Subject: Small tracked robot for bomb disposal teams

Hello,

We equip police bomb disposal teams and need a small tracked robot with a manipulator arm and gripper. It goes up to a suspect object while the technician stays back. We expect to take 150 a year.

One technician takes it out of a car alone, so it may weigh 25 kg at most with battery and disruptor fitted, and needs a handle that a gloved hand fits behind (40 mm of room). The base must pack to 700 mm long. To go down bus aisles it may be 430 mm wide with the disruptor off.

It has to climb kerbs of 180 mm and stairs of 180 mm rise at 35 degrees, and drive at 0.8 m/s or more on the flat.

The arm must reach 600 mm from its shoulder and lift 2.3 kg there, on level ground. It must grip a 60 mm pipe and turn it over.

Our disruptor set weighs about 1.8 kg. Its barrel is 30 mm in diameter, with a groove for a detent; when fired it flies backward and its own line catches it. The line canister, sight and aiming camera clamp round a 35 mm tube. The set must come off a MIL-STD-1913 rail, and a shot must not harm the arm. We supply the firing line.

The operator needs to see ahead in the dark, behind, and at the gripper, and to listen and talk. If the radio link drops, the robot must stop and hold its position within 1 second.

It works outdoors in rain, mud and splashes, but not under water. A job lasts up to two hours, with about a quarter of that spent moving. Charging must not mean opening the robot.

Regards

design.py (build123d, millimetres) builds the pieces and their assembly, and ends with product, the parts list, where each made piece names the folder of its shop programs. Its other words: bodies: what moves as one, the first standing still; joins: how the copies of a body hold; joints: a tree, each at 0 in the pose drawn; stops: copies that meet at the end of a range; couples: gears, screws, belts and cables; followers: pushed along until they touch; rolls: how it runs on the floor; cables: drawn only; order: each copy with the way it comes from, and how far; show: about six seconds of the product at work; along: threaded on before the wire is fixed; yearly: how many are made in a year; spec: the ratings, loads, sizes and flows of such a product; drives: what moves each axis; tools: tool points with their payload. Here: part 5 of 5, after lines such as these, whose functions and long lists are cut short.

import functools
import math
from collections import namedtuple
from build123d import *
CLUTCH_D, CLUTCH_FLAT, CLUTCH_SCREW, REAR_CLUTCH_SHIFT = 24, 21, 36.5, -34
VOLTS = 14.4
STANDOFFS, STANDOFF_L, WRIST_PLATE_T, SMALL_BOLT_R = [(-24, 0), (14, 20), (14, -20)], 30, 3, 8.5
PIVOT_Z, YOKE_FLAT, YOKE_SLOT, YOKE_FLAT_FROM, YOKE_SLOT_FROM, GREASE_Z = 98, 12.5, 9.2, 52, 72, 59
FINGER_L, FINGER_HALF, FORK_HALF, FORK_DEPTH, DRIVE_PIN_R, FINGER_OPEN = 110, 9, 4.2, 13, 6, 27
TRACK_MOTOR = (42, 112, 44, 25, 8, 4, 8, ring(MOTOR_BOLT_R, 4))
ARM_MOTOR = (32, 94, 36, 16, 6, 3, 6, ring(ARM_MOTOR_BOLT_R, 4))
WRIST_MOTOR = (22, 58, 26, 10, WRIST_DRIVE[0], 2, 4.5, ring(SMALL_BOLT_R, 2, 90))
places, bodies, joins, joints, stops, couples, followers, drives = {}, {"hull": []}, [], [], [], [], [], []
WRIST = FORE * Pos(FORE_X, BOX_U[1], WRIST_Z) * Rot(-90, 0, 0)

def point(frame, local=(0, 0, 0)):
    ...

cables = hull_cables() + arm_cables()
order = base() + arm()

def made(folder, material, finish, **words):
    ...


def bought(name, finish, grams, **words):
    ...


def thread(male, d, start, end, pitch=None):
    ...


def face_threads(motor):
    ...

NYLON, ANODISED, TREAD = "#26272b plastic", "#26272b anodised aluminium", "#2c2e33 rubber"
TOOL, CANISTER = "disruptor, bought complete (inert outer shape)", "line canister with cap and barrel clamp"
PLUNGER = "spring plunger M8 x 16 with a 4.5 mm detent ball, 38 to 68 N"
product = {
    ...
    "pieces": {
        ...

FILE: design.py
        "Cross shaft": made("cross_shaft", "alloy steel 42CrMo4", "blackened steel"),
        "Stabiliser shaft": made("stabiliser_shaft", "aluminium 7075-T6", ANODISED),
        "Stabiliser stub": made("stabiliser_stub", "aluminium 7075-T6", ANODISED),
        "Coupling dog": made("coupling_dog", "aluminium 7075-T6", "aluminium"),
        "Coupling disc": made("coupling_disc", "acetal (POM)", "black plastic"),
        "Motor mount": made("motor_mount", "aluminium 6061-T6", "aluminium"),
        "Drive plate": made("drive_plate", "aluminium 6061-T6", "aluminium"),
        "Tension cam": made("tension_cam", "aluminium 6061-T6", "aluminium"),
        "Pinion": made("pinion", "steel C45", "blackened steel"),
        "Flipper pinion": made("flipper_pinion", "case-hardening steel 16MnCr5", "blackened steel"),
        "Track gear": made("track_gear", "aluminium 7075-T6", "aluminium"),
        "Clutch gear": made("clutch_gear", "case-hardening steel 16MnCr5", "blackened steel"),
        "Clutch hub": made("clutch_hub", "aluminium 7075-T6", ANODISED, threads=[thread(True, CLUTCH_D, (0, 0, 42), (0, 0, 56), 1.5)]),
        "Pressure plate": made("pressure_plate", "stainless steel 304", "stainless steel"),
        "Torque arm": made("torque_arm", "aluminium 6061-T6", "aluminium"),
        "Right bracket": made("right_bracket", "aluminium 5052-H32", "aluminium"),
        "Left bracket": made("left_bracket", "aluminium 5052-H32", "aluminium"),
        "Handle": made("handle", "aluminium 6061-T6", ANODISED),
        "Handle plug": made("handle_plug", "aluminium 6061-T6", ANODISED),
        "Handle link": made("handle_link", "aluminium 5052-H32", "aluminium"),
        "Drive board": made("drive_board", "FR4", "green plastic"),
        "Joint board": made("joint_board", "FR4", "green plastic"),
        "Wrist board": made("wrist_board", "FR4", "green plastic"),
        "Heat spreader": made("heat_spreader", "aluminium 6061-T6", "aluminium"),
        "Thermal pad": made("thermal_pad", "silicone", "grey rubber"),
        "Arm plate": made("arm_plate", "aluminium 6061-T6", ANODISED),
        "Arm gasket": made("arm_gasket", "foam", "black rubber"),
        "Turret": made("turret", "aluminium 6061-T6", ANODISED),
        "Shoulder drum": made("shoulder_drum", "aluminium 6061-T6", ANODISED),
        "Turret cap": made("turret_cap", "PA12", NYLON),
        "Shoulder cover": made("shoulder_cover", "PA12", NYLON),
        "Right shell": made("right_shell", "PA12", NYLON),
        "Left shell": made("left_shell", "PA12", NYLON),
        "Joint cover": made("joint_cover", "PA12", NYLON),
        "Forearm": made("forearm", "PA12", NYLON),
        "Forearm lid": made("forearm_lid", "PA12", NYLON),
        "Forearm cap": made("forearm_cap", "PA12", NYLON),
        "Elbow hub": made("elbow_hub", "aluminium 6061-T6", ANODISED),
        "Rail plate": made("rail_plate", "aluminium 6061-T6", "aluminium"),
        "Worm case": made("worm_case", "aluminium 6061-T6", "aluminium"),
        "Shoulder case": made("shoulder_case", "aluminium 6061-T6", "aluminium"),
        "Turret case": made("turret_case", "aluminium 6061-T6", "aluminium"),
        "Joint lid": made("joint_lid", "aluminium 6061-T6", "aluminium"),
        "Shoulder lid": made("shoulder_lid", "aluminium 6061-T6", "aluminium"),
        "Turret lid": made("turret_lid", "aluminium 6061-T6", "aluminium"),
        "Joint axle": made("joint_axle", "aluminium 7075-T6", ANODISED),
        "Turret axle": made("turret_axle", "aluminium 7075-T6", ANODISED),
        "Turret spacer": made("turret_spacer", "aluminium 6061-T6", "aluminium"),
        "Worm": made("worm", "steel C45", "steel"),
        "Shoulder worm": made("shoulder_worm", "steel C45", "steel"),
        "Motor plate": made("motor_plate", "aluminium 6061-T6", "aluminium"),
        "Wrist housing": made("wrist_housing", "aluminium 6061-T6", ANODISED),
        "Wrist cap": made("wrist_cap", "aluminium 6061-T6", ANODISED),
        "Wrist plate": made("wrist_plate", "aluminium 6061-T6", "aluminium"),
        "Yoke": made("yoke", "aluminium 6061-T6", "aluminium"),
        "Roll gear": made("roll_gear", "aluminium 7075-T6", "aluminium"),
        "Roll pinion": made("roll_pinion", "steel C45", "blackened steel"),
        "Grip worm": made("grip_worm", "alloy steel 42CrMo4", "steel"),
        "Grip coupling": made("grip_coupling", "alloy steel 42CrMo4", "blackened steel"),
        "Finger": made("finger", "aluminium 6061-T6", ANODISED),
        "Finger pad": made("finger_pad", "rubber NR", "#d8d4c8 rubber"),
        "Finger lining": made("finger_lining", "rubber NR", "black rubber"),
        "Tool mount": made("tool_mount", "aluminium 6061-T6", ANODISED),
        "Guide sleeve": made("guide_sleeve", "aluminium 6061-T6", ANODISED),
        "Cap screw M2x6": {"bought": "ISO4762 M2x6"},
        "Cap screw M2.5x6": {"bought": "ISO4762 M2.5x6"},
        "Cap screw M2.5x10": {"bought": "ISO4762 M2.5x10"},
        "Cap screw M3x6": {"bought": "ISO4762 M3x6"},
        "Cap screw M3x8": {"bought": "ISO4762 M3x8"},
        "Cap screw M3x10": {"bought": "ISO4762 M3x10"},
        "Cap screw M3x12": {"bought": "ISO4762 M3x12"},
        "Cap screw M4x10": {"bought": "ISO4762 M4x10"},
        "Cap screw M4x12": {"bought": "ISO4762 M4x12"},
        "Cap screw M5x25": {"bought": "ISO4762 M5x25"},
        "Cap screw M5x40": {"bought": "ISO4762 M5x40"},
        "Button screw M3x6": {"bought": "ISO7380 M3x6", "finish": "stainless steel"},
        "Button screw M4x8": {"bought": "ISO7380 M4x8", "finish": "stainless steel"},
        "Button screw M4x10": {"bought": "ISO7380 M4x10", "finish": "stainless steel"},
        "Button screw M4x12": {"bought": "ISO7380 M4x12", "finish": "stainless steel"},
        "Button screw M4x16": {"bought": "ISO7380 M4x16", "finish": "stainless steel"},
        "Button screw M4x18": {"bought": "ISO7380 M4x18", "finish": "stainless steel"},
        "Button screw M5x8": {"bought": "ISO7380 M5x8", "finish": "stainless steel"},
        "Button screw M5x10": {"bought": "ISO7380 M5x10", "finish": "stainless steel"},
        "Button screw M5x12": {"bought": "ISO7380 M5x12", "finish": "stainless steel"},
        "Button screw M5x16": {"bought": "ISO7380 M5x16", "finish": "stainless steel"},
        "Button screw M6x12": {"bought": "ISO7380 M6x12", "finish": "stainless steel"},
        "Button screw M6x16": {"bought": "ISO7380 M6x16", "finish": "stainless steel"},
        "Sunk screw M3x8": {"bought": "ISO10642 M3x8"},
        "Sunk screw M4x10": {"bought": "ISO10642 M4x10"},
        "Sunk screw M4x12": {"bought": "ISO10642 M4x12"},
        "Sunk screw M4x16": {"bought": "ISO10642 M4x16"},
        "Set screw M3x4": {"bought": "ISO4026 M3x4"},
        "Set screw M4x6": {"bought": "ISO4026 M4x6"},
        "Set screw M4x10": {"bought": "ISO4026 M4x10"},
        "Tapping screw": {"bought": "TAPPING 2.9x9.5", "finish": "stainless steel"},
        "Short tapping screw": {"bought": "TAPPING 2.9x6.5", "finish": "stainless steel"},
        "Long tapping screw": {"bought": "TAPPING 2.9x13", "finish": "stainless steel"},
        "Small tapping screw": {"bought": "TAPPING 2.2x6.5", "finish": "stainless steel"},
        "Insert M4": {"bought": "INSERT M4x8"},
        "Insert M5": {"bought": "INSERT M5x8"},
        "Washer M4": {"bought": "ISO7089 M4", "finish": "stainless steel"},

        "Washer M5": bought("large washer ISO 7093 5.3 x 15 x 1.2, stainless", "stainless steel", 1.5),
        "Panel nut": {"bought": "ISO4035 M10x0.75"},
        "Clutch nut": {"bought": "ISO4035 M24x1.5"},
        "Lock nut M6": {"bought": "ISO7040 M6", "finish": "stainless steel"},
        "Pin 3x10": {"bought": "ISO2338 3x10"},
        "Pin 3x14": bought("hardened dowel pin ISO 8734 3 x 14", "steel", 0.8),
        "Pin 3x18": {"bought": "ISO2338 3x18"},
        "Pin 4x10": {"bought": "ISO2338 4x10"},
        "Pin 4x40": {"bought": "ISO2338 4x40"},
        "Pin 5x12": {"bought": "ISO2338 5x12"},
        "Pin 5x24": {"bought": "ISO2338 5x24"},
        "Joint O-ring": {"bought": "ORING 26x1.5"},
        "Wrist O-ring": {"bought": "ORING 21.5x1.5"},
        "Inner ring 6801": {"bought": "BEARING 6801"},
        "Outer ring 6801": {"bought": "BEARING 6801"},
        "Inner ring 6802": {"bought": "BEARING 6802"},
        "Outer ring 6802": {"bought": "BEARING 6802"},
        "Inner ring 6804": {"bought": "BEARING 6804"},
        "Outer ring 6804": {"bought": "BEARING 6804"},
        "Inner ring 6805": {"bought": "BEARING 6805"},
        "Outer ring 6805": {"bought": "BEARING 6805"},
        "Inner ring 6905": bought("sealed deep groove ball bearing 6905, 25 x 42 x 9", "steel", 14),
        "Outer ring 6905": bought("sealed deep groove ball bearing 6905, 25 x 42 x 9", "steel", 28),
        "Track motor": bought("geared DC motor 42 mm, 14.4 V 90 W, 19:1, keyed shaft, with encoder, thermistor and holding brake", "steel", 580, threads=face_threads(TRACK_MOTOR)),
        "Track motor shaft": bought("geared DC motor 42 mm, 14.4 V 90 W, 19:1, keyed shaft, with encoder, thermistor and holding brake", "steel", 14),
        "Flipper motor": bought("geared DC motor 42 mm, 14.4 V 50 W, 285:1, 12 mm double-flat shaft, with holding brake", "steel", 720, threads=face_threads(TRACK_MOTOR)),
        "Flipper motor shaft": bought("geared DC motor 42 mm, 14.4 V 50 W, 285:1, 12 mm double-flat shaft, with holding brake", "steel", 30),
        "Turret motor": bought("geared DC motor 32 mm, 14.4 V 28 W, 35:1, double-flat shaft, with encoder", "steel", 230, threads=face_threads(ARM_MOTOR)),
        "Turret motor shaft": bought("geared DC motor 32 mm, 14.4 V 28 W, 35:1, double-flat shaft, with encoder", "steel", 5),
        "Shoulder motor": bought("geared DC motor 32 mm, 14.4 V 28 W, 104:1, double-flat shaft, with encoder and holding brake", "steel", 280, threads=face_threads(ARM_MOTOR)),
        "Shoulder motor shaft": bought("geared DC motor 32 mm, 14.4 V 28 W, 104:1, double-flat shaft, with encoder and holding brake", "steel", 5),
        "Elbow motor": bought("geared DC motor 32 mm, 14.4 V 28 W, 59:1, double-flat shaft, with encoder and holding brake", "steel", 280, threads=face_threads(ARM_MOTOR)),
        "Elbow motor shaft": bought("geared DC motor 32 mm, 14.4 V 28 W, 59:1, double-flat shaft, with encoder and holding brake", "steel", 5),
        "Roll motor": bought("geared DC motor 22 mm, 14.4 V 8 W, 270:1, 6 mm flatted shaft, with encoder", "steel", 85, threads=face_threads(WRIST_MOTOR)),
        "Roll motor shaft": bought("geared DC motor 22 mm, 14.4 V 8 W, 270:1, 6 mm flatted shaft, with encoder", "steel", 6),
        "Grip motor": bought("geared DC motor 22 mm, 14.4 V 8 W, 270:1, 6 mm double-flat shaft, with encoder", "steel", 85, threads=face_threads(WRIST_MOTOR)),
        "Grip motor shaft": bought("geared DC motor 22 mm, 14.4 V 8 W, 270:1, 6 mm double-flat shaft, with encoder", "steel", 5),
        "Inner ring 7900": bought("sealed angular contact ball bearing 7900, 10 x 22 x 6, 25 deg", "steel", 3),
        "Outer ring 7900": bought("sealed angular contact ball bearing 7900, 10 x 22 x 6, 25 deg", "steel", 6),
        "Inner ring 7200": bought("sealed angular contact ball bearing 7200, 10 x 30 x 9, 25 deg", "steel", 10),
        "Outer ring 7200": bought("sealed angular contact ball bearing 7200, 10 x 30 x 9, 25 deg", "steel", 20),
        "Worm shim": bought("shim ring DIN 988 22 x 30 x 0.2", "steel", 0.5),
        "Worm wheel": bought("throated worm wheel, module 1.5, 32 teeth, CuSn12Ni, bored 25 with a keyway", "bronze", 147, material="phosphor bronze"),
        "Shoulder wheel": bought("throated worm wheel, module 2, 28 teeth, CuSn12Ni, bored 25 with two keyways", "bronze", 264, material="phosphor bronze"),
        "Finger wheel": bought("throated worm wheel, module 1, 21 teeth, CuSn12Ni, bored 5 with two pin holes", "bronze", 22.5, material="phosphor bronze"),
        "Main cord": bought("endless aramid cord ply 1060 x 42 x 0.6", "#c8b050 fabric", 30, material="fabric"),
        "Flipper cord": bought("endless aramid cord ply 650 x 38 x 0.6", "#c8b050 fabric", 17, material="fabric"),
        "Shaft seal": bought("shaft seal 28 x 37 x 4 NBR", "black rubber", 3, material="rubber NBR"),
        "Blanking plug": bought("rubber blanking grommet for a 7 mm hole in a 5 mm wall", "black rubber", 0.4, material="rubber EPDM"),
        "Key": bought("parallel key DIN 6885 A 6 x 6 x 16", "steel", 4),
        "Clutch key": bought("parallel key DIN 6885 A 4 x 4 x 45", "steel", 5.5),
        "Circlip 25": bought("circlip DIN 471 25 x 1.2", "blackened steel", 2, flexible=True),
        "Circlip 20": bought("circlip DIN 471 20 x 1.2", "blackened steel", 1.3, flexible=True),
        "Circlip 12": bought("circlip DIN 471 12 x 1", "blackened steel", 0.5, flexible=True),
        "Shaft washer": bought("washer 5.3 x 14 x 1.5, stainless", "stainless steel", 1.5),
        "Thrust washer": bought("shim ring DIN 988 12 x 18 x 1", "steel", 1),
        "Clutch lining": bought("friction washer 48 x 24 x 1.5", "brown plastic", 4),
        "Disc spring": bought("disc spring 50 x 25.4 x 1.5, free height 3.1", "blackened steel", 17, material="spring steel"),
        "Heavy disc spring": bought("disc spring 50 x 25.4 x 2, free height 3.4", "blackened steel", 23, material="spring steel"),
        "Pivot spring": bought("disc spring 12.5 x 6.2 x 0.7, free height 1", "stainless steel", 0.5, material="stainless spring steel 301"),
        "Bush": bought("flanged bronze bush 8 x 10 x 9", "bronze", 3, material="phosphor bronze"),
        "Shaft bush": bought("sintered bronze bush 12 x 16 x 12, oiled", "bronze", 7, material="sintered bronze"),
        "Pinion bush": bought("sintered bronze bush 6 x 9 x 4, oiled", "bronze", 1, material="sintered bronze"),
        "Standoff": bought("hexagon standoff M3 x 30, male and female", "brass", 6, threads=[thread(True, 3, (0, 0, 0), (0, 0, 5)), thread(False, 3, (0, 0, -STANDOFF_L), (0, 0, 7 - STANDOFF_L))]),
        "Short limiter": bought("headed compression limiter for M4, knurled, 7 x 5, aluminium", "aluminium", 0.5),
        "Long limiter": bought("headed compression limiter for M4, 7 x 10, aluminium", "aluminium", 0.8),
        "Magnet ring 25": bought("encoder magnet ring 25 x 32 x 4", "dark grey plastic", 6),
        "Magnet ring 20": bought("encoder magnet ring 20 x 32 x 4", "dark grey plastic", 9),
        "Read head": bought("off-axis absolute encoder head, 3.3 V 0.1 W", "black plastic", 2),
        "Tilt sensor": bought("three-axis tilt sensor chip 4 x 4 x 1, 3.3 V", "black plastic", 0.1),
        "Camera": bought("sealed camera module, 5 V 1 W", "#9aa0a8 plastic", 18),
        "Infrared lamp": bought("sealed infrared lamp, 5 V 2 W", "#9aa0a8 plastic", 18),
        "Speaker": bought("waterproof speaker 20 mm, 8 ohm 1 W", "black plastic", 8),
        "Microphone": bought("waterproof microphone capsule 10 mm", "black plastic", 1),
        "Radio computer": bought("video computer and radio module, 14.4 V 8 W", "aluminium", 90),
        "Antenna": bought("omnidirectional antenna 2.4 GHz, 455 long, with a sprung foot on an M10 stud", NYLON, 130, threads=[thread(True, 10, (0, 0, 0), (0, 0, -10), 0.75)]),
        "Main switch": bought("sealed latching push switch, 24 V 3 A", "#55585e plastic", 12, threads=[thread(True, 10, (0, 0, 0), (0, 0, -10), 0.75)]),
        "Handle grip": bought("ribbed rubber grip 18 x 138", "black rubber", 22, material="rubber EPDM"),
        "Battery": bought("lithium-ion battery pack 14.4 V 20 Ah, 60 A, with protection board and thermistor, in a sealed hard case with a skid flange", NYLON, 1600),
        "Battery socket": bought("blade battery connector, 60 A", "black plastic", 12),
        "Charge socket": bought("sealed charging socket with cap, 24 V 5 A", "black plastic", 8, threads=[thread(True, 10, (0, 0, 0), (0, 0, -10), 0.75)]),
        "Brake resistor": bought("aluminium-clad brake resistor 1.2 ohm, size HS50, with a 2-core lead", "aluminium", 32),
        "Tool rail": bought("rail section MIL-STD-1913, 80 long", ANODISED, 28, material="aluminium 6061-T6"),
        "Barrel bush": bought("polymer plain bush 30 x 32 x 12", "black plastic", 1.7, material="acetal (POM)"),
        "Ball plunger": bought(PLUNGER, "stainless steel", 4, threads=[thread(True, 8, (0, 0, 0), (0, 0, -16))]),
        "Plunger ball": bought(PLUNGER, "stainless steel", 0.4),
        "Tool barrel": bought(TOOL, "#2b2d31 paint", 650),
        "Tool breech": bought(TOOL, "stainless steel", 350),
        "Line canister": bought(CANISTER, "#2b2d31 plastic", 330),
        "Canister cap": bought(CANISTER, "#d8283c plastic", 20),
        "Aiming camera": bought("wireless aiming camera with barrel clamp and own cell", ANODISED, 190),
        "Laser sight": bought("laser sight with barrel clamp and own cell", ANODISED, 210),
    },
    "bodies": bodies,
    "joins": joins,
    "joints": joints,
    "stops": stops,
    "couples": couples,
    "followers": followers,
    "drives": drives,
    # At full reach to the side, the rated load needs level ground; without it, or ahead, the robot stands on a slope of 10 degrees.
    "tools": [{"on": "Yoke-1", "at": point(WRIST, (0, 0, PIVOT_Z + FINGER_L - 12)), "payload_kg": 2.3}],
    "cables": cables,
    "order": order,
    "rolls": {"along": [0, 1, 0], "wheels": [["right track", "Wheel-1"], ["left track", "Wheel-3"]], "driven_by": "right track"},
    "show": [
        {"move": {"right track": -360, "left track": -360, "front flippers": 50}, "seconds": 1.5},
        {"move": {"front flippers": 0, "turret": 35, "shoulder": 60, "elbow": -40, "gripper": FINGER_OPEN}, "seconds": 1.5},
        {"move": {"turret": 10, "shoulder": -5, "elbow": 5, "wrist roll": 90}, "seconds": 1.5},
        {"move": {"gripper": 6}, "seconds": 0.6},
        {"move": {"turret": -40, "shoulder": 55, "elbow": -15, "wrist roll": 0, "right track": 0, "left track": 0}, "seconds": 1.5},
    ],
    "spec": {"grams": 17600, "volts": VOLTS},
}
